**Tracked polar research robot: product brief**

**Who and why**
- Polar research groups, each ordering one machine, need an unmanned tracked robot that scouts routes, carries instruments and tows a sensor sledge where people would risk crevasses.
- It has a pan-tilt camera head and a lidar.

**What it must do**
- Carry 50 kg of instruments, plus 1 kg of extra optics on the head.
- Drive at 4 km/h or more on the level, and climb 25° with full payload.
- 3,520 W of drive power from a 51.2 V supply, which station chargers serve.
- Run 6 hours at a mean 600 W.
- Tow points hold 2.4 kN, and the sledge point does so up to 30° off line.
- Cameras turn through at least 300°, and look from 25° down to 80° up.

**Limits**
- At most 1,850 mm long, 1,000 mm wide (the station door) and 1,250 mm high.
- At most 350 kg without payload.
- Ground pressure under 20 kPa loaded; at least 110 mm under the belly.

**Environment and safety**
- Snow, spray and –40 °C; IP64.
- Emergency stops on the vehicle and by radio, to ISO 13850.

**Must fit**
- A lidar puck 103 mm across and 72 mm high, held by four M4 screws on a 64 mm circle.

**Service**
- One gloved person opens the body without tools.
- Two people can lift out the battery, at no more than 50 kg.

**Cost and making**
- Ten a year. Build cost under €65,000, of which body tooling may take €10,000 once.
- We are a vehicle fabrication shop with two fitters. Hard mould tools cannot be paid off at this volume.

The designer's answer:

## What the snow and the slope ask for

I take 300 kg for the robot and 50 kg for payload. On 25° that needs 350 × 9.81 × sin 25° = 1.45 kN of pull, before snow drag. The sledge point sets a harder figure of 2.4 kN, so I size the drives for that.

The track touches the ground between its first and last road wheels, 540 mm apart. A 120 mm belt would press with 350 × 9.81 / (2 × 0.54 × 0.12) = 26 kPa, over the limit. A 180 mm belt gives 17.7 kPa. Two of them, each 20 mm out from a 500 mm tub, make 900 mm overall, which passes the door.

## Main choices

| Question | Chosen | Rejected, and why |
|---|---|---|
| What carries the load | Welded steel tub under plastic shells | Load-bearing shells: drives, payload and tow points would all need metal inserts |
| Motor position | Along the tub, with right-angle reducers | Face to face across it: motor, brake and encoder are 254 mm long, so two need 509 mm; the tub has 494 mm inside, before any reducer |
| Sledge point | Low stay, 187 mm above ground | High jaw at 412 mm: 2.4 kN × 0.412 m = 989 N m, against about 300 × 9.81 × 0.27 m = 795 N m holding the nose down |
| Body shells | Vacuum-formed ASA | Laminate costs fitters' hours on every shell; injection tools break the €10,000 limit |
| Pan cabling | Cables that twist in a hollow shaft | Slip ring: needed only for endless turning, and 300° is enough |

The high jaw stays for lashing and recovery, and for rope tows up to 1 kN. Up a 25° slope even that could tip the robot backwards: with the centre of mass 300 mm up, which is still to be measured, only 300 × 9.81 × (0.27 cos 25° – 0.30 sin 25°) = 347 N m hold the nose down, against 412 N m. So the jaw may tow on the level only, and a steel plate beside it says so, gives the 1 kN and calls for a weak link in the rope that parts at 1.5 kN. Without one, a snagged sledge could draw the full 2.4 kN, or more at peak torque; with it, the jaw sees at most 1.5 kN × 0.412 m = 618 N m, under the 795 N m that hold the nose down on the level. At the stay, tipping on that slope would take 347 / 0.187 = 1.86 kN, and the rated drive has only 1.2 kN left there; peak torque could pass 1.86 kN, so the controllers must cap it on slopes.

## Getting 2.4 kN out of the sprockets

| Axis | Needed | Available |
|---|---|---|
| Each sprocket | 1.2 kN × 86 mm = 103 N m | 5.6 N m × 20 × 0.94 = 105 N m; 260 N m peak |
| Pan | under 2 N m on a 25° slope | 0.34 N m × 100 × 0.7 = 24 N m |
| Tilt | 1 kg at 136 mm plus housings, about 2 N m | 24 N m |

The sprockets' 2% to spare covers neither track losses nor snow drag, so a steady 2.4 kN at the sledge needs more than the rated torque; how long the motors bear that must be worked out.

Nine teeth at 60 mm pitch and 150 rpm give 4.9 km/h. Each motor's brake holds 7 N m, so both hold 2 × 7 × 20 / 0.086 = 3.26 kN at the tracks.

The track pulls 56.5 mm outboard of the outer drive bearing. I give the 35 mm sprocket shaft its own two 6207 bearings, 44 mm apart, so the reducer sees torque only. With 2.2 kN on the sprocket, the outer bearing carries 2.2 × 100.5 / 44 = 5.0 kN. At a dynamic rating of 25.5 kN that is about 130 million turns, or 14,000 hours.

## Keeping the track on and the body level

Each side has four wheel arms in two pairs. A pair shares a fixed post, but each arm has its own coil-over damper, so the pairs cannot rock freely and the body stays nearly level. The wheels rise 30.5 mm and drop 17.5 mm.

End springs are set at 1,330 N and inner ones at 350 N. Through levers of 66 and 90 mm, all eight give about 5.0 kN at the wheels. Loaded weight is 3.4 kN, and the track's set tension of 500 N adds about 1.6 kN at the end wheels.

Driving forward, the rated pull runs back over the top of the track and loads the idler with 1,222 × (1 + cos 47°) = 2.06 kN. Its spring is caged at 2,130 N, so it yields to a stone but just holds at the rated pull; above that it gives up to 10 mm. The 3% between them is within a coil spring's scatter, so each must be load-checked and shimmed. A jack screw sets tension, and backs off 40 mm to change a track.

## Plastic on steel at –40 °C

From its tail screws to its nose screws the hull is 1,014 mm long. Over 60 °C, ASA shrinks about 4.7 mm more than steel. I locate the hull at the tail. Elsewhere 20 mm holes slide round 10 mm spacers, which allows 5 mm.

The camera head must not stand on plastic either. Two spigots under it land on rubber-topped steel posts when the hood shuts.

## A head that passes its own cables

Pan and tilt use one servo joint, built twice: frameless motor, hollow strain wave reducer, brake and absolute encoder. The cable tube sets its size, not torque. Its 12 mm bore takes the tilt drive's lead and two camera leads. Steel pins stop both axes.

Extra optics are held by the day camera's aluminium shelf, because its printed cover alone has only a 3 mm wall. Four M4 holes, 50 × 66 mm apart, are reached through posts in the cover. Self-sealing screws close them until the optics' foot goes on, over a gasket and with longer screws.

## Pieces, materials and processes

| Family | Material | Process, and what it asks |
|---|---|---|
| Tub | S235 steel | Laser, brake, weld; flat sheets and straight bends |
| Side carriers, posts, roller stubs | Stainless 304 | Laser-cut plate, turned spigots that locate for welding |
| Arms, damper towers, sliders | Aluminium 6061-T6 | Milled; hollows and slots with radii that a plain cutter reaches |
| Wheel discs, idlers, drive housings | Aluminium 6061-T6 | Turned |
| Sprockets; hubs; shafts | 42CrMo4; C45; stainless 420 | Cut profile; turned; turned and ground on the seats |
| Hull, hood, cabin, plinth, fairings | ASA, 3.1 to 3.6 mm | Vacuum-formed; leaning walls, rounded edges |
| Battery and electronics boxes | Aluminium 5052, 2.5 mm | Folded trough, welded ends, clinch nuts |
| Head and camera covers, tail cap | PA12 | Powder-printed, so no tool; covers have 3 mm walls |
| Tow stay and jaw | S355 steel | Cut and bent from plate |

Bought parts include tracks, gearmotors, dampers, battery, controllers, cameras, lidar and latches.

## Power, stops and cables

The 100 Ah pack lies low in foam with a heating mat. Its plus lead runs through a fuse, an outside isolator and a contactor. Four stop buttons and a radio stop use two channels. The cabin has one on each side: without the right-hand one, that flank would have none nearer than the nose, a metre ahead. The controllers brake down a ramp, then after 1.5 s drive power is cut and all brakes fall in.

A full or cold pack cannot take braking power, so each controller has a 500 W resistor inside the tub's nose plate. Two finned sinks outside it cool both.

The hood's leads meet in one plug and turn beside the hinges, so it stays connected when the hood opens.

## Assembly and service

1. Weld and coat tub and carriers; bolt the carriers on from inside.
2. Fit suspension, tensioners and drives, then the tracks, then the outer wheel discs.
3. Fit battery box, hull, fairings and tow points.
4. Lower battery, drive tray and electronics through the hull's opening; cover the live terminals and add the payload rails.
5. Equip and fit the hood, cabin and head.

Two toggle latches and a nose handle open the hood. Two stays latch at 50°.

## Check against the brief

| Target | Verdict |
|---|---|
| Length, width, height | Met: 1,666, 900 and 1,123 mm, the last with cameras tipped up; allowed are 1,850, 1,000 and 1,250 mm |
| Mass | About 300 kg estimated; to be weighed |
| Ground pressure, belly | Met at that mass on the level: 17.7 of 20 kPa; 127 mm under the stay's screw heads, for 110 mm |
| Speed, 3,520 W, 51.2 V | Met on the level: 4.9 km/h for 4 km/h, 2 × 1,760 W, 51.2 V |
| 25° climb | Pull is enough: 2.4 kN rated for 1.45 kN plus snow drag; grip on snow, at least tan 25° = 0.47, to be tested |
| 6 hours | 5,120 Wh / (600 + 120 W heater) = 7.1 h; to be tested cold |
| 50 kg payload | Met: even all 500 N in the middle of one rail gives 250 N × 206 mm / 816 mm³ = 63 MPa at the nearest hole, under half the 130 MPa that even 5052-H32, the weakest metal listed, bears before it yields |
| 1 kg on head | Met: the joints turn it (see the torque table), and four M4 screws hold it; with its centre 60 mm off the cover and the camera tilted up 90°, the upper two take 9.81 N × 60 mm / 50 mm = 12 N between them, where one M4 bears over 1 kN |
| Tow points, 2.4 kN | Stay: about 180 MPa from side bending and tension, 215 MPa estimated in all, in S355. Jaw: 1,200 N × 27.5 mm / 158 mm³ = 209 MPa. Both to be load-tested |
| Camera range | Met: 340°, 30° down to 90° up, for 300°, 25° and 80° |
| Lidar fit | Met: seat flat over 107 mm for the 103 mm puck, four M4 holes on 64 mm, open above |
| IP64, –40 °C | To be tested, the nitrile shaft seals above all, whose grade must be rated for that cold |
| ISO 13850 | To be assessed; performance level c at least must be shown for the whole stop chain |
| Hood by one person | About 70 N at the handle estimated; to be tested |
| Battery lift | Mass met: 42 of 50 kg, two handles; the lift, at 325 mm reach over the tracks, is to be tried |
| Cost | Not costed: parts, two fitters' hours for ten a year and the body tools must be priced against €65,000 and €10,000 before release |

Weak spots, open wherever a change or check is named:
- The hull's sliding holes have only 0.3 mm to spare at –40 °C, and only if the hull is centred on its tail screws, whose holes have 0.75 mm of play each way. Off centre it binds, so the four foremost holes must become slots at least 21 mm long, under wider spacer flanges.
- The battery lies under the electronics box and the rear payload rail, so changing it is slow; it normally charges in place.
- With a full pack, the resistors limit a 25° descent to about 2.4 km/h, which the controllers must enforce.
- On steep slopes the loaded body pitches about 3° on its springs. That leaves about 102 mm under the stay's foot, so stiffer end springs must be worked out to keep 110 mm.
- The head hides about 30° of the lidar's view aft; reversing needs a tail sonar, which isn't in the model yet.
- Tilted above 20°, the day camera nears the pedestal, so tilt torque must be held under 10 N m there, and the pinch force measured.
- The tracks run open, so people must keep clear. This need is missed: guards must cover sprockets, idlers and upper runs, within the 50 mm a side that the door leaves, and still let packed snow out. Two things have to be worked out. The hood's latch levers end only 24 mm above the track's lugs, too little for a guard, the track's play and a gloved hand, so guards and latches must be laid out together. And openings that let snow out but no fingers in need a trial in snow. The model that follows has no such guards yet, and the robot is not released until they are in.

design.py (build123d, millimetres) builds the pieces and their assembly, and ends with product, the parts list, where each made piece names the folder of its shop programs. Part 1 of 7:

FILE: design.py
"""Tracked polar research robot: steel chassis on two rubber tracks, formed body, pan-tilt camera head and lidar.

Sizes in mm and degrees, in the robot's own frame: +x is the nose, -y the right-hand side. STANCE stands it on the floor.
"""
import math
from collections import namedtuple
from functools import cache

from build123d import *


def sin(degrees):
    return math.sin(math.radians(degrees))


def cos(degrees):
    return math.cos(math.radians(degrees))


def tan(degrees):
    return math.tan(math.radians(degrees))


def ring(diameter, count, start=0):
    """Points evenly spaced on a bolt circle."""
    return [(diameter / 2 * cos(start + 360 * k / count), diameter / 2 * sin(start + 360 * k / count)) for k in range(count)]


def grid(xs, ys):
    return [(x, y) for x in xs for y in ys]


# ---- Tub, a weldment
TUB_T, TUB_BEND, TUB_HALF = 3, 4, 250
TUB_EDGE = 0.3  # the walls' cut edges are broken on both faces
TUB_TAIL, TUB_FLOOR, TUB_TOP = -570, 140, 446
TUB = [(TUB_TAIL, TUB_TOP), (TUB_TAIL, 305), (-535, TUB_FLOOR), (470, TUB_FLOOR), (605, 310), (484, TUB_TOP)]  # outside, from the tail round the belly
TUB_IN = TUB_HALF - TUB_T
RIM_T, GASKET_T, HULL_SPACER = 6, 4.5, (6.4, 10, 30, 2)  # top-hat spacers (bore, body, flange, its thickness) take the screws' load, and the hull slides under them
RIM_OPENING = (-535, 445, 215)  # from x, to x, half width
RIM_SCREW_Y, RAIL_X, RAIL = 231, (-45, 115), (40, 492, 12)  # two payload rails bridge the rim, over the middle of the tracks
BAY_FLOOR, TRAY_LID, TRAY_LID_X = (-150, 128), (129, 452), (275, 435)  # from x, to x: two sheets shut the live terminals off from the payload bay; the front one uncovers the fuses
LID_PORTS, LID_SLOT = grid([404], (-120, 0, 60, 120)), 12  # slots let the lid off its cables
DATUM_SCREWS, DATUM_HOLE, SLIDING_HOLE = grid([-551], (-130, 130)), 11.5, 20  # the hull is located at the tail; at -40 C its nose shrinks 4.7 towards it
HULL_SCREWS = [*DATUM_SCREWS, *grid((-525, -365, -205), (-RIM_SCREW_Y, RIM_SCREW_Y)), *grid([463], (-80, 80))]
TRAY_LID_SCREWS = grid(TRAY_LID_X, (-RIM_SCREW_Y, RIM_SCREW_Y))
RAIL_SCREWS, PAYLOAD_PITCH = grid(RAIL_X, (-RIM_SCREW_Y, RIM_SCREW_Y)), 50
RIM_SCREWS, RIM_TAB = HULL_SCREWS + RAIL_SCREWS + TRAY_LID_SCREWS, (30, 180)  # the tab widens the rim under the head's posts
BEARER_T, BEARER_W = 10, 40
BEARER_TOP = TUB_FLOOR + TUB_T + BEARER_T
BATTERY_BEARERS, TRAY_BEARERS = (-430, -90), (60, 220)
BOX_SCREW_Y, TRAY_SCREW_Y = 150, 194
DRAIN_X = 330
RIB_T, RIB_DEPTH, RIB_FOOT, RIB_Y = 5, 28, 12, 16  # two ribs behind the tow beam and two under the head's posts
TOW_EYE, TOW_EYE_R, TOW_EYE_HOLE = (556, 208), 26, 22  # an ear on each wall, to lash or recover it by

# ---- Track, 180 x 60 x 37 links
TRACK_Y, TRACK_W, TRACK_PITCH, TRACK_LINKS = 360, 180, 60, 37
BELT_T, CORD_DEPTH, LUG_H, LUG_ROOT, LUG_TIP = 22, 14, 18, 30, 18
HORN_H, HORN_GAP, HORN_W = 24, 28, 18
WINDOW_L, WINDOW_W = 34, 24
END_R, END_Z = 72, 258  # sprocket and idler: radius under the belt, height
SPROCKET_X, IDLER_X = 350, -414
ROLLER_X, ROLLER_D, ROLLER_BORE, ROLLER_W = 150, 100, 20, 30
ROLLER_Z = END_Z + END_R - ROLLER_D / 2

# ---- Road wheels and bogies: two arms on a post, each sprung against the frame
WHEEL_D, WHEEL_PITCH, BOGIE_X = 150, 180, (-190, 170)
WHEEL_Z = LUG_H + BELT_T + WHEEL_D / 2
DISC_IN, DISC_OUT, DISC_WEB = 38, 70, 54  # from the middle of the track
RIM_D, DISH_D = 130, 112
CARRIER_T = 8
CARRIER_Y = TUB_HALF + CARRIER_T
TRACK_OFF = TRACK_Y - CARRIER_Y
ROLLER_DISH = 5
ROLLER_AT = (TRACK_OFF - DISC_OUT + 2, TRACK_OFF + DISC_OUT - 2 - ROLLER_W)  # backs of the two rollers on their stub
CARRIER_SCREWS = [(-370, 205), (-300, 312), (-240, 178), (-130, 165), (-40, 312), (10, 165), (120, 165), (230, 312), (260, 165)]
PIVOT_Z = 170
ARM_AXLE = (WHEEL_PITCH / 2, WHEEL_Z - PIVOT_Z)  # from the pivot
TOWER_EYE, DAMPER_L, DAMPER_SLOPE = (18, 82), 125, 50  # the damper's upper eye from the pivot; its length and slope as the robot stands
ARM_EYE = (TOWER_EYE[0] + DAMPER_L * cos(DAMPER_SLOPE), TOWER_EYE[1] - DAMPER_L * sin(DAMPER_SLOPE))
ARM_IN, HUB_HALF, HUB_D, PIVOT_END_D, PIVOT_BOSS_D, PIVOT_BOSS_TOP, EYE_BOSS_D = 10, 31, 62, 50, 48, 56, 24
BUMP, DROOP = 18, 12
STOP_BOSS_D, TOWER_WAIST, ARM_HOLLOW = 52, (24, 56, -14), (73, -4, -12)  # the hollows (x, y, radius) clear the spring
SHOULDER_D, EYE_SEAT, EYE_SCREW_L = 10, 8, 40  # ISO 7379 screws; the damper's lower one passes the arm's outer cheek, and is sunk so deep into the arm
POST_D, POST_BODY_D, POST_SPIGOT_D, POST_SPIGOT_L, POST_PLAY = 30, 45, 30, 4, 0.05  # the hole behind a spigot takes a second weld
BUSH_D, BUSH_L, BUSH_FLANGE_D, BUSH_FLANGE = 34, 16, 42, 2  # flanged polymer bush 30 x 34 x 16; the two of an arm bear 32 apart
CLEVIS_BUSH = (10, 12, 15)  # ISO 3547
END_FLOAT = 0.2
EYE_CHEEK = ARM_IN + EYE_SEAT - EYE_SCREW_L + END_FLOAT  # outer face of that cheek
BLOCK_HALF = ARM_IN - BUSH_FLANGE - END_FLOAT
POST_HALF = PIVOT_BOSS_TOP + BUSH_FLANGE + END_FLOAT
CROSS_PIN_D, CROSS_PIN_L = 8, 50  # ISO 8752
B6204, B6207, B6803 = (20, 47, 14), (35, 72, 17), (17, 26, 5)  # ISO 15: bore, outside, width
RING_PRESS, THIN_RING_PRESS = 0.02, 0.01  # outer rings are tight in their seats; the drive bearings are tight on their shaft instead, and slide into an H7 seat
BEARING_OUT, HUB_LIP_D, RING_SEAT_D = 27, 41, 27  # outer face of the hub bearings, bore behind them, what bears on an inner ring
CLIP_47, CLIP_72, CLIP_35, CLIP_20 = (49.5, 1.75, 1.85), (75, 2.5, 2.65), (33, 1.5, 1.6), (19, 1.2, 1.3)  # DIN 472, DIN 471: groove, ring, groove width
ROLLER_CLIPS = (ROLLER_AT[0] + ROLLER_W - ROLLER_DISH + END_FLOAT, ROLLER_AT[1] - END_FLOAT - CLIP_20[2], ROLLER_AT[1] + ROLLER_W - ROLLER_DISH + END_FLOAT)
CAP_D, CAP_T, CAP_NOSE = 48, 4, 6
DAMPER_EYE_D, DAMPER_EYE_W, CLEVIS_W, CLEVIS_GAP, DAMPER_SEAT, DAMPER_SEAT_D = 20, 19.6, 30, 16, 22, 38  # coil-over damper 138 x 36
DAMPER_MOUTH, DAMPER_GUIDE, PISTON_L, BUFFER_D, BUFFER_L = 69, 6, 6, 24, 22  # the buffer on the rod bears from 10 degrees of bump
COIL_FREE, INNER_COIL, END_COIL = 95, (5, 38, 25), (7, 43, 95)  # wire, outside, N/mm: 350 and 1330 N as fitted. The end wheels bear most of the weight and the track's tension, and hold the body level

# ---- Idler and its tensioner
IDLER_W, IDLER_HOLE, IDLER_HOLES = 22, 20, ring(100, 6)
TUBE_W, TUBE_WALL, TUBE_R, TUBE_FROM, TUBE_TO = 60, 4, 8, -355, 0
SLIDER_W, SLIDER_EDGE, SLIDER_BACK, SLIDER_L = 48, 3, 30, 245
STRIP_X, STRIP, STRIP_SINK, STRIP_PLAY, STRIP_PRESS, STRIP_HOLE = 137, (150, 30), 3, 0.6, 0.06, 11  # acetal wear strips; their play takes up the scatter of the tube's raw bore
SLIDER_STOP, IDLER_OUT, IDLER_IN, SLOT_W, STOP_SHOULDER = 105, 10, 40, 11, 12  # stop screw from the axle; travel both ways
SPRING_WIRE, SPRING_D, SPRING_TURNS, SPRING_FITTED, SPRING_FREE = 8, 48, 11, 135, 171  # caged at 2130 N: the rated pull, 2070 N on the idler, does not move it
SPRING_X = IDLER_X - SLIDER_BACK + SLIDER_L
PLUNGER_D, PLUNGER_T, PLUNGER_HOLE, CAGE_L, END_PLATE_T, JACK_L = 49, 15, 17, 100, 20, 90
JACK_PAD = (8.4, 23, 4)  # DIN 6340; the key reaches the cage screw through it
RECOIL, JACK_BACK, JACK_ON = 10, IDLER_IN, IDLER_OUT  # the spring yields to a stone or packed snow; the jack sets 500 N in the track, or frees 68 mm of it
IDLER_SEAT_D, IDLER_SEAT_L = 25, 46

TEETH, TOOTH_TIP_R, TOOTH_ROOT_W, TOOTH_TIP_W, SPROCKET_T = 9, 90, 28, 12, 20
HUB_FLANGE_D, HUB_FLANGE_T, HUB_BOSS_D, HUB_L, HUB_PCD, HUB_SCREWS = 92, 14, 56, 64, 74, 6
HUB_AT = TRACK_OFF - SPROCKET_T / 2 - HUB_FLANGE_T
HOUSING_FLANGE_D, HOUSING_FLANGE_T, HOUSING_D, HOUSING_L, HOUSING_PCD = 140, 10, 92, 66, 122
HOUSING_SPIGOT_D, HOUSING_SPIGOT_L = 90, 15
REDUCER_SCREWS, REDUCER_SCREW_ROOM = ring(HOUSING_PCD, 2), 14  # they hold the gearmotor while the bearing housing is off
DRIVE_BEARINGS = (-7, 37)
DRIVE_SEAL = (40, 62, 7)  # DIN 3760 AS
SHAFT_TAIL_D, SHAFT_TAIL = 30, -85
HUB_KEY, TAIL_KEY = (10, 8, 50, 5), (8, 7, 56, 4)  # DIN 6885 A: width, height, length, depth in the shaft
KEY_PLAY, SPIGOT_PLAY, SLIP_PLAY = 0.3, 0.02, 0.04
O_RING, GLAND_DEPTH, GLAND_PLAY = (90, 4), 3.1, 2
REDUCER_FACE = -CARRIER_T - TUB_T
REDUCER_SIDE, REDUCER_AXIS, REDUCER_IN = 130, -148, 85
MOTOR_SIDE, MOTOR_L, MOTOR_PCD, MOTOR_SPIGOT_D, MOTOR_SHAFT_D, MOTOR_SHAFT_L = 130, 175, 145, 110, 22, 50  # 130 frame
TERMINAL_BOX, TERMINAL_AT = (24, 44, 56), (MOTOR_SIDE / 2 + 12, 0, 40 - MOTOR_L)
BRAKE_D, BRAKE_L, BRAKE_PCD, BRAKE_BORE, BRAKE_FLANGE, BRAKE_DISC_D, BRAKE_DISC, BRAKE_HUB = 128, 57.4, 112, 20, 9, 95, 9, (34, 20)
RELEASE_AT, RELEASE_L, RELEASE_ANGLE = 21.5, 108, 40  # the brakes' release levers spring back, each onto its switch
RELEASE_WIRE, RELEASE_STOP, RELEASE_SWITCH = 105, -44, (20, 10, 20)  # a Bowden cable pulls the lever at this radius, and its sheath bears at this height
ENCODER_D, ENCODER_L, ENCODER_PCD = 44, 22, 56
DRIVE_RATIO = 20

SEAM_Z = 555
SEAM = [(-800, 140, 35), (-604, 287, 300), (50, 352, 4000), (820, 236, 55)]  # half outline from the tail: x, y, corner radius
TAIL_X = SEAM[0][0]
HOOD_WALL, HOOD_LEAN, HOOD_EDGE, HOOD_TOP = 3.6, 22, 14, 765
DECK = [(-830, 594, 0), (-478, 704, 150), (200, 758, 1900), (860, 648, 0)]  # side view: x, z, blend radius
HATCHES = [[(-230, 56, 30), (330, 112, 40)], [(-660, 98, 30), (-478, 100, 30)]]  # coamings under cabin and plinth
HATCH_LEAN, HATCH_LOW, ROOT_R = 5, 640, 4
HULL_WALL, HULL_LEAN, HULL_EDGE = 3.6, 6, 12
HULL_TOP, HULL_FLOOR, COLLAR_Z = 545, 455, 435
COLLAR = [(-539, 219, 30), (435, 219, 30)]  # reaches down into the tub; battery, lid and drive tray lift out through it
RAIL_OUT, RAIL_IN, RAIL_LOW, RAIL_TOP = 14, 10, 519, 558
RAIL_GROOVES, RAIL_GROOVE, RAIL_END_X = (531, 543), (3, 2), -750  # two grooves part three ribs; the ends are plain mouldings
SEAL_T, SEAL_SQUEEZE = 6, 2  # sponge strip under the hood's edge
SEAL_Z = SEAM_Z + SEAL_SQUEEZE - SEAL_T
FLAT_GASKET, FLAT_GAP = 2, 1.6  # under lidar and pedestal: free and squeezed
FAIRING_WALL, FAIRING_LEAN, FAIRING_EDGE, FAIRING_INSET = 3.2, 6, 16, 23
TAIL_FAIRING_LOW, FAIRING_GLUE, GLUE_LINE = 305, 0.1, 0.2
CLIP_X, CLIP_Y, CLIP_T, CLIP_W, CLIP_LEGS, CLIP_SCREW = -600, 70, 2.5, 20, (26, 30), 16  # four angles in the tail fairing take its screws, which come through the hull's floor
LAMP_LEADS, LEAD_HOLE = [(-640, 110), (680, 0)], 12  # in the hull's floor
NOSE_DRAIN_X = 595  # melt water leaves the nose fairing
NOSE_FAIRING = [(565, 232, 30), (795, 205, 45)]
NOSE_WALL, NOSE_FAIRING_LEAN = 3.1, 14
NOSE_KEEL = [(540, 332, 0), (850, 392, 0)]
PLINTH_WALL, PLINTH_EDGE, PLINTH_TOP, PLINTH_LOW = 3.4, 16, 812, 590
PLINTH_FOOT = [(-776, 92, 36), (-640, 222, 150), (-457, 322, 24)]
PLINTH_HEAD = [(-736, 30, 30), (-645, 96, 110), (-469, 98, 24)]
CABIN_BACK = -462.5
CABIN_WALL, CABIN_EDGE, CABIN_LOW, CABIN_HIGH = 3.5, 12, 660, 900
CABIN_FOOT = [(-540, 104, 20), (-375, 152, 40), (200, 232, 900), (730, 172, 50)]
CABIN_HEAD = [(-520, 14, 12), (-290, 20, 40), (190, 100, 900), (650, 70, 50)]
CABIN_ROOF = [(-560, 778, 0), (-205, 862, 200), (260, 894, 620), (790, 590, 0)]
SCOOP_R, SCOOP_Z = 200, 863
LIDAR_X, LIDAR_Z, LIDAR_D, LIDAR_H = 280, 888, 103, 72
BOSS_R, BOSS_LEAN = 59, 42

# ---- Fittings of the body
CAP_HALF, CAP_OUT, CAP_Z, CAP_R = 140, 16, (482, SEAM_Z), 10
CAP_SCREW_Z, CAP_DOUBLER, CAP_DOUBLER_UP = 524, (232, 56), 16  # a doubler inside the hull, behind the cap; its screws lie so far above its middle
STRAP_Y, STRAP_W, STRAP_T, STRAP_HOLES, STRAP_LEG, STRAP_SCREW = 92, 40, 2.5, 11, 40, 24  # two straps are the hood's hinges: they pass under its edge, and curl round pins in the tail cap
STRAP_DOWN, KNUCKLE_BORE, KNUCKLE_CURL, KNUCKLE_PLAY, HINGE_PIN = 1.6, 6.3, 270, 0.5, (6, 70)  # ISO 8752
STRAP_LOW = SEAM_Z - STRAP_DOWN - STRAP_T
HINGE_X, HINGE_Z, HOOD_OPEN = TAIL_X - 7.5, STRAP_LOW - KNUCKLE_BORE / 2, 50
STRUT_Y, STRUT_Z, STRUT_GAP, STRUT_TUBE, STRUT_PISTON = 81, 560, 20, (16, 280), (13, 40)  # a telescopic stay on each head post holds the hood open
LUG_X, LUG, LUG_DOWN, LUG_SCREWS = -280, (76, 34, 15), 22, (-26, 26)  # its lug, under the deck
LUG_Y = STRUT_Y - (STRUT_GAP + LUG[2]) / 2
GRIP_Z, GRIP, GRIP_SCREWS = 625, (12, 35), (-50, 50)  # bow handle on the nose of the hood
LAMP_Z, LAMP_X, LAMP_HOLE, LAMP_BODY_D, LAMP_BACK = 420, (-757, -727, -697), 19, 15, 16
HEADLAMP_Y, HEADLAMP_Z = 130, 424
PANEL_THREAD, PANEL_HOLE = 22, 22.25  # M22 x 1.5 necks of sonars, socket and switches
SONAR_X, SONAR_Z, SONAR_SIDE, SONAR_BACK = (-134, 412), 493, 44, 26
NOSE_SONAR_Y = 130  # two sonars and a camera watch the ground ahead
SOCKET_X, SWITCH_X, PANEL_BACK = -300, -240, 24  # charging socket and power switch on the left
PULL_X, PULL_BACK = 520, 50  # the handle that frees the brakes, on the left, ahead of the track
ISOLATOR_X, ISOLATOR_D, ISOLATOR_BACK, ISOLATOR_SCREWS, ISOLATOR_STUDS = 640, 44, 46, grid((-31, 31), [0]), (-11, 11)  # on the left, ahead of the track
LATCH_X, LATCH_OUT, LATCH_T, LATCH_TAP = 88, 15, 20, 10.5
LATCH_SCREWS, BRACKET_SCREWS, KEEPER_SCREWS = (-62, -96), (-48, -79), (14, 28)  # heights from the seam
KEEPER_PLATE, KEEPER_PLATE_SCREWS = (76, 30, 3), (-29, 29)
DOUBLER_T, BRACKET_DOUBLER = 4, (80, 46)  # inside hood and hull, behind each keeper and bracket
BAIL_AT, BAIL_WIRE = (9, 17), 4  # the bail's bend: out from the latch's back, up from the seam
LEVER_W, LEVER_OUT, LEVER_END, LEVER_GRIP, LEVER_OPEN = 32, (5, 16), -161, (42, 46), 90
LEVER_PIVOT, BAIL_PIVOT, BAIL_OPEN, LATCH_BASE_T = (-52, 12), (-82, BAIL_AT[0]), 150, 2.5  # up, out: the bail pulls 3 inside the lever's pivot, which keeps it shut
EYE_X, EYE_Z, TAIL_EYE_Z, EYE_SIDE, EYE_HOLE = 12, 805, 581, 38, 24  # small cameras
EYE_SCREWS = [(-14, -14), (14, 14)]
EYE_BOSS, EYE_BOSS_OUT, EYE_PORT = 54, 20, 30
FRONT_EYE_X, FRONT_BOSS_OUT = 518, 52  # on the cabin's front slope
FRONT_BOSS_LAND = 1.5  # the boss runs out in a square edge, thick enough to print
EYE_PAD, EYE_PAD_T = 44, 4  # under the tail camera
JIG_X, JIG_Z = -572, 578  # a screw on each quarter closes the hole that holds the hood for trimming
DECK_PLUG_AT, DECK_PLUG = (-412, 158), (20, 34, 7)  # a plug on each side closes a spare cable port: hole, head, height
STOP_X, STOP_Z, TAIL_STOP_X, NOSE_STOP_Y, END_STOP_Z = -200, 790, -495, -125, 605  # on both sides of the cabin, on the left of the tail, and on the right of the nose
STOP_CUP_D, STOP_CUP_FLANGE, STOP_CUP_DEPTH = 70, 78, 22  # the nose's button is sunk behind the rub rail
RECEIVER_AT, RECEIVER = (500, 90), (90, 60, 26)  # radio stop, under the deck
PUCK_X, PUCK_D, PUCK_H = -262, 58, 18
LIDAR_SCREWS, LIDAR_CAP_AT = ring(64, 4, 45), (200, 9)  # the cap: degrees from the nose, height
AERIAL_X, AERIAL_Y, AERIAL = 250, -206, (122, 44, 70)
AERIAL_SCREWS = (-49, 49)
INTAKE_X, INTAKE_Y, INTAKE_Z = -728, 192, 690
INTAKE_STEM, INTAKE_RIM_D, INTAKE_CAP = (72, 83), 118, (104, 68)
INTAKE_ARM, INTAKE_ARM_Z, INTAKE_PORT, INTAKE_SCREWS = (50, 42), (672, 654), 22, (-18, 18)
VENT_X, VENT_Z, VENT = 654, 399, (92, 44)
VENT_PORTS = (-22, 22)
POD_DOWN, POD = 64, (110, 200, 72)
POD_SCREWS = grid((-44, 30), (-88, 88))
STAY_T, STAY_BEND, STAY_ROOT_X, STAY_SLOPE, STAY_L, STAY_W = 8, 18, -542, 14.5, 190, (32, 20)  # the stay is the drawbar, and widens to its root; a sledge's shackle goes round its leg, and slides down to the knee
STAY_FOOT_X, STAY_FOOT, STAY_SCREWS = -490, (48, 150), grid((-12, 12), (-60, 60))  # its foot is screwed through the belly into a pad
STAY_LEG, HANGER_D = (15, 3, 130), 20  # tube: outside, wall, length
STAY = [(STAY_FOOT_X + STAY_FOOT[0] / 2, TUB_FLOOR), (STAY_ROOT_X, TUB_FLOOR), (STAY_ROOT_X - STAY_L * cos(STAY_SLOPE), TUB_FLOOR + STAY_L * sin(STAY_SLOPE))]
TOW_Z, TOW_BEAM, TOW_PLATE, TOW_SCREWS = 412, (40, 3, 6), (70, 54, 12), (-16, 16)
JAW_T, JAW_GAP, JAW_LEG, JAW_H, JAW_PIN, JAW_PIN_AT = 5, 50, 58, 56, 16, 41
JAW_PLATE_X, JAW_PLATE = 72, (60, 40, 1.5)  # beside the jaw, it says what the jaw may tow
JAW_WASHER = (8.4, 16, 1.6)  # ISO 7089; two on each screw fill the fairing's wall, so that steel is clamped on steel
PRINT_WALL = 3
TAPE_T, TAPE_GAP = 2, 1.4  # sponge tape in the head's seams: free and squeezed
CLEAT_AT, CLEAT, CLEAT_BORE = (-700, 0), (24, 44, 40), 32  # under the hood, near its hinges, for its harness

# ---- Servo joint, the same for pan and tilt
WAVE_FLANGE_D, WAVE_FLANGE_T, WAVE_BODY_D, WAVE_DEPTH, WAVE_OUT, WAVE_BORE = 84, 7, 64, 28.5, 20, 19  # hollow strain wave unit, size 17
WAVE_SCREWS, WAVE_OUT_SCREWS, WAVE_IN_SCREWS = ring(74, 8, 22.5), ring(40, 8, 22.5), ring(25.5, 4, 45)
WAVE_OUT_D, WAVE_PILOT_D, WAVE_IN_D, WAVE_IN = 54, 29, 32, -35.5
WAVE_RATIO = 100
STATOR_D, STATOR_BORE, ROTOR_BORE, AIR_GAP, STACK_Z, STACK_L, WINDING_H = 70, 51, 40, 0.6, -45, 10, 5  # frameless motor 70 x 10
JOINT_D, JOINT_END, JOINT_FACE, JOINT_SCREW_SEAT = 86, -55, 28, 19
ROTOR_END, ROTOR_TAIL_D, ROTOR_FLATS, ROTOR_WEB = -61, 38, 36, 4
JOINT_BRAKE_L, JOINT_BRAKE_SCREWS, READER_SCREWS, READER_T = 10, ring(78, 4, 45), ring(45, 2, 90), 2.5
READER_Z, READER_SOCKET = JOINT_END - JOINT_BRAKE_L, (22, 0)
JOINT_SEAL = (50, 65, 8)  # DIN 3760 AS
SHAFT_FACE, SHAFT_PILOT_D, SHAFT_END, SHAFT_BORE, SHAFT_PORT, SHAFT_PORT_D = 30, 30, -114, 12, -78, 8
SHAFT_FLAT, SHAFT_FLAT_AT, TUBE_PLAY, LEAD_PORT_D, SINK_D = 0.8, 8, 0.015, 8, 6

# ---- Pedestal and head
PAN_X, HEAD_Z, TILT_Z = -555, 912, 980
FOOT_SIDE, FOOT_T, FOOT_R, FOOT_SCREWS = 178, 8, 22, grid((-64, 64), (-64, 64))
PEDESTAL_D, PEDESTAL_BARREL, PEDESTAL_ROUND, NECK_D, PEDESTAL_BORE = 140, 38, 20, 100, 116
PEDESTAL_SCREWS = ring(128, 4)
PEDESTAL_Z = PLINTH_TOP + FLAT_GAP + FOOT_T
PLINTH_PORT, BACKING_SIDE, BACKING_T, LEAD_WAY_X, LEAD_WAY_D = 54, 142, 8, 43, 22
BACKING_Z = PLINTH_TOP - PLINTH_WALL - BACKING_T
HEAD_POSTS, HEAD_POST_D, HEAD_POST_WALL, SPIGOT_L = grid([0], (-56, 56)), 30, 2, 40  # two flat-ended spigots under the backing plate land on the posts as the hood shuts, with 5 to spare all round
POST_BUFFER, POST_BUFFER_SQUEEZE, POST_GAP, POST_CAP_T = (20, 15, 35), 1.5, 18, 10  # rubber buffers (across, high, M8 stud) are screwed up to them, 10 either way, and locked
POST_BUFFER_Z = BACKING_Z - SPIGOT_L - POST_BUFFER[1] + POST_BUFFER_SQUEEZE
POST_TOP = POST_BUFFER_Z - POST_GAP - POST_CAP_T
STOP_PIN_D, PAN_PIN_L, PAN_PIN_R, PAN_PIN_DOWN, PAN_PIN_SEAT = 8, 22, 56, 6, 12  # ISO 2338: a pin under the head meets one in the neck at 172 degrees each way
TILT_PIN_L, TILT_PIN_R, TILT_PIN_ANGLE, TILT_STOPS, TILT_GROOVE = 12, 46, -120, (-35, 95), (9, 5)  # a pin in the camera plate runs in a groove of the drive cheek
TILT_PIN = (TILT_PIN_R * cos(TILT_PIN_ANGLE), TILT_PIN_R * sin(TILT_PIN_ANGLE))
HEAD_BACK, HEAD_FRONT, HEAD_HALF, HEAD_H, HEAD_R = -95, 100, 60, 124, 12
CROWN, CROWN_HALF = [(-90, 176, 8), (6, 176, 30), (78, 124, 0)], 55  # side view of the raised lid, from the head's underside
CROWN_PLATE, CROWN_PLATE_Z, CROWN_SCREWS, CROWN_PORT = (94, 38, 2), 148, grid((-39, 39), (-11, 11)), (64, 24)
BASE_T, BASE_SINK, CHEEK_W, CHEEK_SCREWS, FAR_CHEEK_T = 12, 3, 96, (-30, 30), 8
CHEEK_SINK, CHEEK_EDGE, CHEEK_PLAY, COVER_SCREWS, PAD_D, PAD_PLAY = (9, 5), 2, 0.1, (-36, 36), 8, 0.3
TILT_UP = TILT_Z - HEAD_Z
POD_GAPS, CAMERA_BACK, CAMERA_FRONT, CAMERA_HALF = (2, 24), -87, 116, 56
DAY_W, THERMAL_W, CAMERA_HEEL, CAMERA_EDGE, VISOR = 106, 142, 30, 9, 20
CAMERA_PLATE_T, SHELF_T, PILLAR_L, PILLARS = 6, 6, 80, grid((-45, 85), (-39, 39))
CAMERA_SCREWS, LID_SCREWS, LID_SEAT = (15, 40), (-11, 60), 5
OPTICS_SCREWS = grid((0, 50), (-33, 33))  # for extra optics on the day camera's shelf, clear of the camera; sealing screws close them until then
CAMERA_NOSE, DAY_L, THERMAL_L = 80, 90, 76  # the modules' bodies
CAMERA_AXIS = CAMERA_PLATE_T + PILLAR_L - 28  # from the camera plate's inner face
LENS_PORT, WINDOW_D, WINDOW_T = 44, 50, 3
FAR_HUB_D, FAR_HUB_SCREWS, SET_SCREW_SEAT = 58, WAVE_OUT_SCREWS[::2], 18

# ---- Battery, boxes and boards.
BOX_T, BOX_FLANGE, FOAM_T, HEATER_T = 2.5, 24, 20, 2
BATTERY_X, BATTERY = -250, (445, 345, 190)
HANDLE_Y, HANDLE_WELL, HANDLE_BAR = 125, (130, 70, 50), 16  # two handles are sunk into the pack's top
POLE_D, POLE_H, POLE_PLUG, POLE_PLUG_AT, POLE_LEAD = 17.6, 40, (26, 42), 28.5, (30, 45)  # shrouded poles rise through the lid; the plugs' lead leaves so high and so far out
BATTERY_BOX = (BATTERY[0] + 2 * FOAM_T, BATTERY[1] + 2 * FOAM_T, BATTERY[2] + 2 * FOAM_T + HEATER_T)  # inside
BATTERY_PORTS, PORT_HOLE = [(190, -75), (190, 75), (190, 0)], 28  # plus; minus; data, switch and heater
HEATER_LEAD = (BATTERY[0] / 2 - 1.5, BATTERY[1] / 2 - 1.5)  # rises in the corner beside the pack
BATTERY_LID_Z = BEARER_TOP + BOX_T + BATTERY_BOX[2]
CASE_X, CASE = -315, (300, 280, 120)  # electronics box, inside; 60 over the computer's sockets for plugs and bends
CASE_MOUNTS, MOUNT_D, MOUNT_H = grid((-122, 122), (-122, 122)), 20, 15
CASE_Z = BATTERY_LID_Z + BOX_T + MOUNT_H
ENTRY, ENTRY_Z, ENTRY_SCREWS, PAYLOAD_SOCKET = (174, 18), 42, (-97, 97), (-70, 48)
ENTRY_WAYS = {"right controller": (-66, 4), "24 V in": (-54, 6), "contactor": (-42, 4), "right brake": (-30, 4), "left brake": (-18, 4), "precharge": (-6, 4), "battery": (6, 4), "sonars": (18, 4), "tail lamps": (30, 4),
              "12 V in": (42, 5), "nose lamps": (54, 4), "left controller": (66, 4), "nose camera": (78, 4)}  # place, cable
HOOD_SOCKET_X, HOOD_SOCKET, HOOD_SOCKET_SCREWS, HOOD_PLUG_H = -118, (36, 80, 20), grid((-14, 14), (-50, 50)), 60  # in the lid of the electronics box
TRAY_T, TRAY_Z, TRAY_HALF, TRAY_FOOT, TRAY_FROM, TRAY_TO = 3, 345, 182, 20, 30, 420
TRAY_LEG_TO, TRAY_SLOT = 250, (135, 0, 170, 70)
COOLER_Y, COOLER_ALONG, COOLER_BASE, COOLER_BEVEL = 110, (12, 202), 8, 40  # two heat sinks outside the tub's nose plate, bevelled level with the belly
FINS, FIN_PITCH, FIN_H, FIN_ROOT, FIN_TIP = 15, 15, 42, 4, 2.4
COOLER_SCREWS = (-2.5 * FIN_PITCH, 2.5 * FIN_PITCH)
DUMP, DUMP_ALONG = (60, 335, 30), (70, 145)  # brake resistors, inside that plate; each screw draws sink, plate and resistor together
DUMP_SCREWS = grid([0], [way * COOLER_Y + y for way in (-1, 1) for y in COOLER_SCREWS])
# Bought units: size, fixing holes, screw size, terminal studs, sockets
Device = namedtuple("Device", "size holes screw studs sockets", defaults=((), ()))
UNITS = {
    "controller": Device((200, 110, 55), grid((-92, 92), (-44, 44)), 5, grid((-60, -35, -10, 35, 62), [0]), grid((-60, 44), (-36, 36))),  # U, V, W, plus, minus; bus, encoder and brake resistor
    "contactor": Device((84, 44, 62), grid((-36, 36), [0]), 5, grid((-15, 15), [8]), [(0, -13)]),
    "relay": Device((80, 30, 30), grid((-34, 34), [0]), 5, grid((-16, 16), [4]), [(0, -7)]),
    "converter": Device((116, 74, 32), grid((-52, 52), [0]), 5, sockets=grid((-28, 28), [0])),
    "fuse": Device((116, 36, 26), grid((-52, 52), [0]), 4, grid((-30, 30), [0])),
    "branch fuse": Device((76, 24, 22), grid((-32, 32), [0]), 5, grid((-12, 12), [0])),
    "resistor": Device((76, 28, 16), grid((-32, 32), [0]), 5, grid((-12, 12), [0])),
    "bus bar": Device((116, 30, 20), grid((-52, 52), [0]), 4, grid((-33, -11, 11, 33), [0])),
    "computer": Device((160, 100, 52), grid((-74, 74), (-40, 40)), 4, sockets=[*grid((52, 20, -12), (-27, -9, 9, 27)), (-44, -27)]),
    "safety relay": Device((104, 90, 24), grid((-46, 46), [0]), 4, sockets=[(22, -32), (0, -32), (-24, -32), (-24, -10)]),  # contacts, signals, channels A and B
    "radio": Device((96, 54, 24), grid((-42, 42), [0]), 4, sockets=grid([20], (-14, 14))),
    "navigator": Device((76, 50, 24), grid((-32, 32), [0]), 4, sockets=grid([10], (-12, 12))),
}
UNIT_FLANGE, STUD_H, SOCKET = 4, 14, (18, 12, 8)
TRAY_UNITS = {"controller": [(135, -112), (135, 112)], "contactor": [(290, 0)], "relay": [(285, 52)], "converter": [(335, -125), (335, 125)],
              "branch fuse": [(372, -60), (372, 60), (376, -17), (376, 17)], "resistor": [(285, -52)]}
LID_UNITS = {"fuse": [(180, -150)], "bus bar": [(180, 150)]}
CASE_UNITS = {"computer": [(-55, -58)], "radio": [(-85, 76)], "navigator": [(-95, 20)], "safety relay": [(82, -52)]}
BOARD_T, BOARD_STAND = 1.6, 8
VEHICLE_BOARD, VEHICLE_BOARD_AT = (130, 90), (52, 55)
JOINT_BOARD, TILT_BOARD_X, PAN_BOARD_X = (44, 92), 72, -49
BOARD_HOLE_IN = 4.5

VEHICLE_PLUGS = {"24 V in": (-57, 24), "safety contacts": (-42, 38), "precharge": (-25, 38), "contactor": (-12, 38), "right brake": (4, 38), "left brake": (20, 38), "nose lamps": (36, 38), "tail lamps": (48, 38),
                 "pan": (-59, 2), "tilt": (-59, -16), "computer": (-46, -39), "battery": (-32, -39), "safety signals": (-8, -39), "right controller": (29, -39), "left controller": (45, -39), "sonars": (59, -24)}
JOINT_PLUGS = {"bus in": (-6.8, 41), "halls": (7, 41), "motor": (-6, -41), "encoder": (17, -29), "brake": (15, 0)}


# ======== Helpers
UP = (Align.CENTER, Align.CENTER, Align.MIN)
DOWN = (Align.CENTER, Align.CENTER, Align.MAX)


def rounded(corners):
    """A face from corners (x, y, radius); radius 0 stays sharp."""
    ends = []
    for k, (x, y, radius) in enumerate(corners):
        here = Vector(x, y)
        back, on = ((Vector(*corners[j % len(corners)][:2]) - here).normalized() for j in (k - 1, k + 1))
        half = back.get_angle(on) / 2
        reach = radius / tan(half)
        ends.append((here + back * reach, here + (back + on).normalized() * (radius / sin(half) - radius), here + on * reach))
    with BuildSketch(mode=Mode.PRIVATE) as sketch:
        with BuildLine():
            for (start, middle, end), following in zip(ends, ends[1:] + ends[:1]):
                if (end - start).length > 1e-6:
                    ThreePointArc(start, middle, end)
                Line(end, following[0])
        make_face()
    return sketch.face()


def inward(corners, k):
    """The inward normals of the two sides that meet at a corner of a clockwise outline."""
    before, here, after = (Vector(*corners[j % len(corners)][:2]) for j in (k - 1, k, k + 1))
    return [Vector(side.Y, -side.X).normalized() for side in (here - before, after - here)]


def moved_in(corners, distance, slants=None):
    """The corners of an outline whose sides are moved inward; slants scales that for the two sides at each corner."""
    result = []
    for k, (x, y, radius) in enumerate(corners):
        (a, b), (da, db) = inward(corners, k), [distance * f for f in (slants[k] if slants else (1, 1))]
        turn = a.cross(b).Z
        result.append((x + (da * b.Y - db * a.Y) / turn, y + (db * a.X - da * b.X) / turn, radius and max(radius - (da + db) / 2, 1)))
    return result


def both_sides(half):
    return [*half, *[(x, -y, radius) for x, y, radius in reversed(half)]]


def leaned(half, distance):
    """A half outline further up a leaning wall; small corners keep their radius."""
    return [(x, y, radius if radius > 100 else old[2]) for (x, y, radius), old in zip(moved_in(both_sides(half), distance), half)]


def mound(foot, foot_z, head, head_z, inset):
    """The solid between two half outlines, its sides moved in by inset, square to themselves."""
    foot, head = both_sides(foot), both_sides(head)
    leans = [(Vector(*top[:2]) - Vector(*bottom[:2])) / (head_z - foot_z) for bottom, top in zip(foot, head)]
    with BuildPart(mode=Mode.PRIVATE) as body:
        for corners, z in ((foot, foot_z), (head, head_z)):
            slants = [[math.hypot(1, normal.dot(lean)) for normal in inward(corners, k)] for k, lean in enumerate(leans)]
            with BuildSketch(Plane.XY.offset(z)):
                add(rounded(moved_in(corners, inset, slants)))
        loft(ruled=True)
    return body.part


def under(profile, inset=0.0):
    """All that lies under a side view (x, z, blend radius), lowered by inset."""
    corners = moved_in([*profile, (profile[-1][0], 0, 0), (profile[0][0], 0, 0)], inset)
    with BuildPart(mode=Mode.PRIVATE) as body:
        with BuildSketch(Plane.XZ):
            add(rounded(corners))
        extrude(amount=500, both=True)
    return body.part


def on_profile(profile, x):
    """The plane that touches a side view at x."""
    wire = rounded([*profile, (profile[-1][0], 0, 0), (profile[0][0], 0, 0)]).outer_wire()
    point = max((p for edge in wire.edges() for p in edge.find_intersection_points(Axis((x, 0, 0), (0, 1, 0)))), key=lambda p: p.Y)
    edge = min(wire.edges(), key=lambda e: e.distance_to(point))
    way = edge.tangent_at(point)
    way = way if way.X > 0 else -way
    return Plane((x, 0, point.Y), (way.X, 0, way.Y), (-way.Y, 0, way.X))


def on_wall(body, point, way):
    """The plane that touches a body where a ray from point meets it; z points out, x is level."""
    spot, normal = min(body.find_intersection_points(Axis(point, way)), key=lambda hit: (hit[0] - Vector(point)).length)
    return Plane(spot, Vector(0, 0, 1).cross(normal), normal)


def edges_above(part, z):
    return [edge for edge in part.edges() if edge.bounding_box().min.Z > z]


def wrapped(circles):
    """The face inside a band laid clockwise round circles (x, y, radius); a negative radius is a hollow."""
    angles = []
    for (x0, y0, r0), (x1, y1, r1) in zip(circles, circles[1:] + circles[:1]):
        angles.append(math.degrees(math.atan2(y1 - y0, x1 - x0) + math.acos((r0 - r1) / math.hypot(x1 - x0, y1 - y0))))
    at = lambda circle, angle: (circle[0] + circle[2] * cos(angle), circle[1] + circle[2] * sin(angle))
    with BuildSketch(mode=Mode.PRIVATE) as sketch:
        with BuildLine():
            for k, circle in enumerate(circles):
                way = math.copysign(1, circle[2])
                turn = (way * (angles[k - 1] - angles[k])) % 360
                ThreePointArc(at(circle, angles[k - 1]), at(circle, angles[k - 1] - way * turn / 2), at(circle, angles[k]))
                Line(at(circle, angles[k]), at(circles[(k + 1) % len(circles)], angles[k]))
        make_face()
    return sketch.face()


def folded(path, thickness, radius, width):
    """A strip of sheet, centred on y = 0. path is one of its faces in side view; the metal lies to the left of it."""
    ways = [(Vector(*b) - Vector(*a)).normalized() for a, b in zip(path, path[1:])]
    near, far = [], []
    for point, before, after in zip(path, ways[:1] + ways, ways + ways[-1:]):
        a, b, turn = Vector(-before.Y, before.X), Vector(-after.Y, after.X), before.cross(after).Z
        across = Vector(*point) + (a + b) * (thickness / (1 + a.dot(b)))
        radii = (0, 0) if abs(turn) < 1e-9 else (radius + thickness, radius) if turn > 0 else (radius, radius + thickness)
        near.append((*point, radii[0]))
        far.append((across.X, across.Y, radii[1]))
    with BuildPart(mode=Mode.PRIVATE) as strip:
        with BuildSketch(Plane.XZ):
            add(rounded(near + far[::-1]))
        extrude(amount=width / 2, both=True)
    return strip.part


def on_strip(path, k, along=0.0):
    """The plane on leg k of a side view, so far along it; z points away from the metal."""
    (x0, z0), (x1, z1) = path[k:k + 2]
    way = Vector(x1 - x0, 0, z1 - z0).normalized()
    return Plane(Vector(x0, 0, z0) + way * along, way, (way.Z, 0, -way.X))


def turned(*points):
    """A body of revolution about z from its half section: (radius, z), or (radius, z, chamfer) where a corner is broken."""
    corners = []
    for k, point in enumerate(points):
        here = Vector(*point[:2])
        ways = [(Vector(*points[j % len(points)][:2]) - here).normalized() for j in (k - 1, k + 1)]
        corners += [here + way * point[2] for way in ways] if len(point) > 2 else [here]
    with BuildPart(mode=Mode.PRIVATE) as body:
        with BuildSketch(Plane.XZ):
            with BuildLine():
                Polyline(*corners, close=True)
            make_face()
        revolve(axis=Axis.Z)
    return body.part


def sleeve(bore, outside, low, high):
    return turned((bore / 2, low), (outside / 2, low), (outside / 2, high), (bore / 2, high))


PITCH = {2.5: 0.45, 3: 0.5, 4: 0.7, 5: 0.8, 6: 1, 8: 1.25, 10: 1.5, 12: 1.75, 16: 2}  # ISO 261 coarse
CLEAR = {2.5: 2.9, 3: 3.4, 4: 4.5, 5: 5.5, 6: 6.6, 8: 9, 10: 11, 12: 13.5}  # ISO 273 medium
CLINCH = {3: (4.2, 6.3, 1.5), 4: (5.4, 7.9, 2), 5: (6.4, 8.7, 2), 6: (8.7, 11, 4)}  # self-clinching nuts: hole, body, height


def tapped(size, depth):
    """The room of a blind thread under z = 0, with the drilled hole below it."""
    core, floor = (size - PITCH[size]) / 2, -depth - 3 * PITCH[size]
    return turned((0, 0), (size / 2, 0), (size / 2, -depth), (core, -depth), (core, floor), (0, floor - core / tan(59)))


# ======== Standard parts
SOCKET_HEAD = {2.5: (4.5, 2), 3: (5.5, 2.5), 4: (7, 3), 5: (8.5, 4), 6: (10, 5), 8: (13, 6), 10: (16, 8)}  # ISO 4762: head, key
BUTTON_HEAD = {4: (7.6, 2.5), 5: (9.5, 3), 6: (10.5, 4), 8: (14, 5)}  # ISO 7380: head, key
HEXAGON = {6: (10, 4), 10: (16, 6.4), 16: (24, 10)}  # ISO 4017: across flats, head height


def hexagon(across_flats, z, height):
    with BuildPart(mode=Mode.PRIVATE) as prism:
        with BuildSketch(Plane.XY.offset(z)):
            RegularPolygon(across_flats / 2, 6, major_radius=False)
        extrude(amount=height)
    return prism.part


@cache
def make_socket_screw(size, length):
    head, key = SOCKET_HEAD[size]
    with BuildPart() as screw:
        add(turned((0, size), (head / 2, size, size / 10), (head / 2, 0), (size / 2, 0), (size / 2, -length, size / 12), (0, -length)))
        add(hexagon(key, 0.45 * size, size), mode=Mode.SUBTRACT)
    return screw.part


@cache
def make_button_screw(size, length):
    (head, key), height = BUTTON_HEAD[size], 0.55 * size
    with BuildPart() as screw:
        add(turned((0, height), (0.22 * head, height), (0.4 * head, 0.6 * height), (head / 2, 0.15 * height), (head / 2, 0), (size / 2, 0), (size / 2, -length, size / 12), (0, -length)))
        add(hexagon(key, 0.3 * height, size), mode=Mode.SUBTRACT)
    return screw.part


@cache
def make_countersunk_screw(size, length):
    with BuildPart() as screw:
        add(turned((0, 0), (1.12 * size, 0), (size / 2, -0.62 * size), (size / 2, -length, size / 12), (0, -length)))
        add(hexagon(BUTTON_HEAD[size][1], -0.44 * size, size), mode=Mode.SUBTRACT)
    return screw.part


@cache
def make_hex_bolt(size, length):
    with BuildPart() as bolt:
        add(hexagon(HEXAGON[size][0], 0, HEXAGON[size][1]))
        add(turned((0, 0), (size / 2, 0), (size / 2, -length, 0.6), (0, -length)))
    return bolt.part


@cache
def make_tapping_screw(size, length):
    head = 1.9 * size
    with BuildPart() as screw:
        add(turned((0, 0.83 * size), (0.32 * head, 0.83 * size), (head / 2, 0.48 * size), (head / 2, 0), (size / 2, 0), (size / 2, 0.8 * size - length), (0.1 * size, -length), (0, -length)))
        with Locations((0, 0, 0.4 * size)), PolarLocations(0, 2, angular_range=180):
            Box(0.5 * head, 0.2 * size, size, align=UP, mode=Mode.SUBTRACT)
    return screw.part


@cache
def make_set_screw(size, length):
    with BuildPart() as screw:
        add(turned((0, 0), (size / 2, 0), (size / 2, -length, 0.45), (0, -length)))
        add(hexagon(size / 2, -0.6 * size, size), mode=Mode.SUBTRACT)
    return screw.part


@cache
def make_shoulder_screw(length):
    """ISO 7379, 10 mm shoulder on M8; z = 0 is the shoulder's seat."""
    with BuildPart() as screw:
        add(turned((0, length + 7), (8, length + 7, 0.6), (8, length), (SHOULDER_D / 2 - 0.01, length), (SHOULDER_D / 2 - 0.01, 0), (4, 0), (4, -13, 0.6), (0, -13)))
        add(hexagon(5, length + 3, 5), mode=Mode.SUBTRACT)
    return screw.part


@cache
def make_nut(size, across_flats, height):
    with BuildPart() as nut:
        add(hexagon(across_flats, 0, height))
        Hole(size / 2)
    return nut.part


@cache
def make_lock_nut(size, across_flats, height):
    with BuildPart() as nut:
        add(make_nut(size, across_flats, height))
        add(turned((size / 2, height), (0.47 * across_flats, height), (0.4 * across_flats, height + 0.3 * size), (size / 2, height + 0.3 * size)))
    return nut.part


@cache
def make_standoff(size, across_flats, height, stud):
    with BuildPart() as standoff:
        add(hexagon(across_flats, 0, height))
        Cylinder(size / 2, stud, align=DOWN)
        with Locations((0, 0, height)):
            Hole(size / 2, min(height - 1, 10))
    return standoff.part


def raceway(bore, outside, width, balls, gap):
    land, low, high = bore / 2 + 0.16 * (outside - bore) + gap, 0.3 * width - gap / 4, 0.7 * width + gap / 4
    return [(land, 0), *([(land, low), (land + balls, low), (land + balls, high), (land, high)] if balls else []), (land, width)]


@cache
def make_inner_ring(bore, outside, width, balls=0):
    return turned((bore / 2, 0), *raceway(bore, outside, width, balls, 0), (bore / 2, width))


@cache
def make_outer_ring(bore, outside, width, balls=0):
    return turned((outside / 2, 0, 0.3), *raceway(bore, outside, width, balls, 0.3), (outside / 2, width, 0.3))


@cache
def make_circlip(groove, thickness, depth):
    """A ring in its groove; depth is negative in a bore."""
    with BuildPart() as clip:
        with BuildSketch():
            Circle(max(groove / 2, groove / 2 + depth))
            Circle(min(groove / 2, groove / 2 + depth), mode=Mode.SUBTRACT)
            Rectangle(groove, groove / 8, align=(Align.MIN, Align.CENTER), mode=Mode.SUBTRACT)
        extrude(amount=thickness)
    return clip.part


@cache
def make_shaft_seal(shaft, outside, width):
    """DIN 3760; its closed face is at z = width."""
    return turned((outside / 2, 0, 0.4), (outside / 2, width, 0.4), (shaft / 2 + 0.6, width), (shaft / 2 + 0.6, 2.5), (shaft / 2, 1.8), (shaft / 2, 1.2), (shaft / 2 + 2, 0.6),
                  (shaft / 2 + 2, width - 1.5), (outside / 2 - 1.5, width - 1.5), (outside / 2 - 1.5, 0))


@cache
def make_o_ring(bore, cord):
    with BuildPart() as seal:
        Torus((bore + cord) / 2, cord / 2)
    return seal.part


@cache
def make_key(width, height, length, depth):
    """DIN 6885 A, along z, standing on x = 0."""
    with BuildPart() as key:
        with BuildSketch(Plane.YZ):
            SlotOverall(length, width, rotation=90)
        extrude(amount=height)
    return key.part


@cache
def make_spring_pin(diameter, length):
    """ISO 8752, as it sits in its hole."""
    with BuildPart() as pin:
        add(turned((0.31 * diameter, 0), (diameter / 2, 0, 0.8), (diameter / 2, length, 0.8), (0.31 * diameter, length)))
        Box(0.6, diameter, length, align=(Align.CENTER, Align.MIN, Align.MIN), mode=Mode.SUBTRACT)
    return pin.part


@cache
def make_dowel(diameter, length):
    return turned((0, 0), (diameter / 2, 0, diameter / 10), (diameter / 2, length, diameter / 10), (0, length))


@cache
def make_clinch_nut(size):
    shank, body, height = CLINCH[size]
    return turned((size / 2, -0.9), (shank / 2, -0.9), (shank / 2, 0), (body / 2, 0), (body / 2, height), (size / 2, height))


@cache
def make_washer(bore, outside, thickness):
    return sleeve(bore, outside, 0, thickness)


@cache
def make_grommet(bore, hole, wall):
    """The wall lies on z = 0; the lip that snaps through it has a lead-in."""
    return turned((bore / 2, -3), (hole / 2 - 0.5, -3), (hole / 2 + 1, -0.8), (hole / 2 + 1, 0), (hole / 2, 0), (hole / 2, wall), (hole / 2 + 3, wall), (hole / 2 + 3, wall + 3, 1), (bore / 2, wall + 3))

# ======== Body shells. Each form_*() is the outer skin, or with inset = wall the forming tool
@cache
def form_hood(inset=0.0):
    low, high = SEAM_Z - 25, HOOD_TOP + 15
    with BuildPart() as body:
        add(mound(leaned(SEAM, (low - SEAM_Z) * tan(HOOD_LEAN)), low, leaned(SEAM, (high - SEAM_Z) * tan(HOOD_LEAN)), high, inset))
        add(under(DECK, inset), mode=Mode.INTERSECT)
        fillet(edges_above(body, SEAM_Z), HOOD_EDGE - inset)
        for hatch in HATCHES:
            add(mound(hatch, HATCH_LOW, leaned(hatch, (high - HATCH_LOW) * tan(HATCH_LEAN)), high, inset))
            fillet(body.edges(Select.NEW), ROOT_R + inset)
    return body.part


@cache
def form_hull(inset=0.0):
    high, low, floor = HULL_TOP + 25, COLLAR_Z - 15, HULL_FLOOR + inset
    with BuildPart() as body:
        add(mound(leaned(SEAM, (HULL_TOP - floor) * tan(HULL_LEAN)), floor, leaned(SEAM, (HULL_TOP - high) * tan(HULL_LEAN)), high, inset))
        fillet(body.edges().group_by(Axis.Z)[0], HULL_EDGE - inset)
        add(mound(leaned(COLLAR, (HULL_TOP - low) * tan(HATCH_LEAN)), low, COLLAR, HULL_TOP, inset))
        fillet(body.faces().filter_by(Plane.XY).sort_by(Axis.Z)[1].inner_wires()[0].edges(), ROOT_R + inset)
    return body.part


@cache
def form_tail_fairing(inset=0.0):
    plan = leaned([*SEAM[:2], (-400, 307, 20)], FAIRING_INSET)
    high, floor = HULL_FLOOR + 25, TAIL_FAIRING_LOW + inset
    with BuildPart() as body:
        add(mound(leaned(plan, (HULL_FLOOR - floor) * tan(FAIRING_LEAN)), floor, leaned(plan, (HULL_FLOOR - high) * tan(FAIRING_LEAN)), high, inset))
        fillet(body.edges().group_by(Axis.Z)[0], FAIRING_EDGE - inset)
    return body.part


@cache
def form_nose_fairing(inset=0.0):
    high, low = HULL_FLOOR + 25, 320
    with BuildPart() as body:
        add(mound(leaned(NOSE_FAIRING, (HULL_FLOOR - low) * tan(NOSE_FAIRING_LEAN)), low, leaned(NOSE_FAIRING, (HULL_FLOOR - high) * tan(NOSE_FAIRING_LEAN)), high, inset))
        add(under(NOSE_KEEL, -inset), mode=Mode.SUBTRACT)
        fillet([edge for edge in body.edges() if edge.bounding_box().max.Z < HULL_FLOOR], FAIRING_EDGE - inset)
    return body.part


@cache
def form_plinth(inset=0.0):
    with BuildPart() as body:
        add(mound(PLINTH_FOOT, PLINTH_LOW, PLINTH_HEAD, PLINTH_TOP, inset))
        if inset:
            split(bisect_by=Plane.XY.offset(PLINTH_TOP - inset), keep=Keep.BOTTOM)
        fillet(body.edges().group_by(Axis.Z)[-1], PLINTH_EDGE - inset)
    return body.part


@cache
def form_cabin(inset=0.0):
    with BuildPart() as body:
        add(mound(CABIN_FOOT, CABIN_LOW, CABIN_HEAD, CABIN_HIGH, inset))
        roof = under(CABIN_ROOF, inset)
        add(roof, mode=Mode.INTERSECT)
        fillet([edge for edge in body.edges() if edge.bounding_box().size.X > 0.01 and edge.center().Z > CABIN_LOW + 1 and roof.shell().distance_to(edge @ 0.5) < 0.01], CABIN_EDGE - inset)
        with Locations(Location((0, 0, SCOOP_Z + SCOOP_R), (0, 90, 0))):
            Cylinder(SCOOP_R + inset, 1400, mode=Mode.SUBTRACT)
        with BuildSketch(Plane.XZ.shift_origin((LIDAR_X, 0, 0))):
            top, depth = BOSS_R - inset * tan(45 - BOSS_LEAN / 2), 90
            add(rounded([(0, LIDAR_Z - inset, 0), (top, LIDAR_Z - inset, CABIN_EDGE - inset), (top + depth * tan(BOSS_LEAN), LIDAR_Z - inset - depth, 0), (0, LIDAR_Z - inset - depth, 0)]))
        revolve(axis=Axis((LIDAR_X, 0, 0), (0, 0, 1)))
    return body.part


def skin(form, wall, holes, low=0, high=1000, back=-1000, front=1000):
    """The wall of a form, trimmed to a box and drilled; holes are (plane, diameter)."""
    with BuildPart(mode=Mode.PRIVATE) as shell:
        add(form())
        add(form(wall), mode=Mode.SUBTRACT)
        with Locations((back, 0, low)):
            Box(front - back, 1000, high - low, align=(Align.MIN, Align.CENTER, Align.MIN), mode=Mode.INTERSECT)
        add([plane * sleeve(0, diameter, -wall - 3, 3) for plane, diameter in holes], mode=Mode.SUBTRACT)
    return shell.part


def shifted(plane, x, y):
    return plane.shift_origin(plane.from_local_coords((x, y, 0)))


def flank(form, x, z, side):
    return on_wall(form(), (x, side * 500, z), (0, -side, 0))


def stern(form, y, z):
    return on_wall(form(), (-900, y, z), (1, 0, 0))


def bow(form, y, z):
    return on_wall(form(), (900, y, z), (-1, 0, 0))


def level(x, y, z, up=1):
    return Plane((x, y, z), (1, 0, 0), (0, 0, up))


def upright(plane):
    """The same place on a wall, with z level."""
    return Plane(plane.origin, plane.x_dir, (plane.z_dir.X, plane.z_dir.Y, 0))


def latch_frame(side):
    return upright(flank(form_hood, LATCH_X, SEAM_Z, side))


def on_hull(up):
    """In a latch's frame, the hull's side at a height from the seam."""
    return Location((0, up, (SEAM_Z + up - HULL_TOP) * tan(HULL_LEAN)), (HULL_LEAN, 0, 0))


def on_hood(up):
    return Location((0, up, -up * tan(HOOD_LEAN)), (-HOOD_LEAN, 0, 0))


def strap_path():
    """A strap's upper face: down the inside of the hood, and aft to its knuckle."""
    z = STRAP_LOW + STRAP_T
    x = TAIL_X + HOOD_WALL / cos(HOOD_LEAN) + (z - SEAM_Z) * tan(HOOD_LEAN)
    return [(x + STRAP_LEG * sin(HOOD_LEAN), z + STRAP_LEG * cos(HOOD_LEAN)), (x, z), (HINGE_X, z)]


def strap_screws(straps=(-STRAP_Y, STRAP_Y)):
    """On the inner face of the hood; z points aft."""
    plane = on_strip(strap_path(), 0, STRAP_LEG - STRAP_SCREW)
    return [shifted(plane, 0, y + k * STRAP_HOLES) for y in straps for k in (-1, 1)]


def cap_seat():
    """The hull's outside, behind the tail cap."""
    return stern(form_hull, 0, CAP_SCREW_Z)


CAP_SCREWS = [(y + k * STRAP_HOLES, 0) for y in (-STRAP_Y, STRAP_Y) for k in (-1, 1)]


def keeper_seat():
    """In a latch's frame, the middle of the keeper's plate on the hood."""
    return on_hood(sum(KEEPER_SCREWS) / 2)


KEEPER_PLATE_HOLES = [*grid([0], [way * (KEEPER_SCREWS[1] - KEEPER_SCREWS[0]) / 2 / cos(HOOD_LEAN) for way in (-1, 1)]), *grid(KEEPER_PLATE_SCREWS, [0])]


def clip_places():
    """At the top of the tail fairing's inner face; x points inward, z up."""
    walls = [flank(form_tail_fairing, CLIP_X, HULL_FLOOR, side) for side in (-1, 1)] + [stern(form_tail_fairing, side * CLIP_Y, HULL_FLOOR) for side in (-1, 1)]
    return [Plane(wall.offset(-(FAIRING_WALL + GLUE_LINE) / cos(FAIRING_LEAN)).origin, -wall.z_dir, (0, 0, 1)) for wall in map(upright, walls)]


def stay_axis(up=0.0):
    """On the axis of the stay's leg, so far above the knee."""
    return on_strip(STAY, 1, STAY_L).offset(up)


def up_the_stay(z):
    """How far above the knee that axis reaches a height."""
    return (z - STAY[2][1]) / cos(STAY_SLOPE)


def deck_at(x, y):
    return shifted(on_profile(DECK, x), 0, y)


def aerial_screws():
    return [deck_at(AERIAL_X + x, AERIAL_Y) for x in AERIAL_SCREWS]


def lug_screws():
    return [shifted(deck_at(LUG_X, side * LUG_Y), x, 0) for side in (-1, 1) for x in LUG_SCREWS]


def deck_plug_places():
    return [deck_at(DECK_PLUG_AT[0], side * DECK_PLUG_AT[1]) for side in (-1, 1)]


def grip_place():
    return bow(form_hood, 0, GRIP_Z)


def front_eye_place():
    return on_wall(form_cabin(), (FRONT_EYE_X, 0, CABIN_HIGH), (0, 0, -1))


def lamp_places():
    return [flank(form_tail_fairing, x, LAMP_Z, side) for side in (-1, 1) for x in LAMP_X]


def headlamp_places():
    return [bow(form_nose_fairing, side * HEADLAMP_Y, HEADLAMP_Z) for side in (-1, 1)]


def sonar_places():
    return [flank(form_hull, x, SONAR_Z, side) for side in (-1, 1) for x in SONAR_X] + [bow(form_hull, side * NOSE_SONAR_Y, SONAR_Z) for side in (-1, 1)]
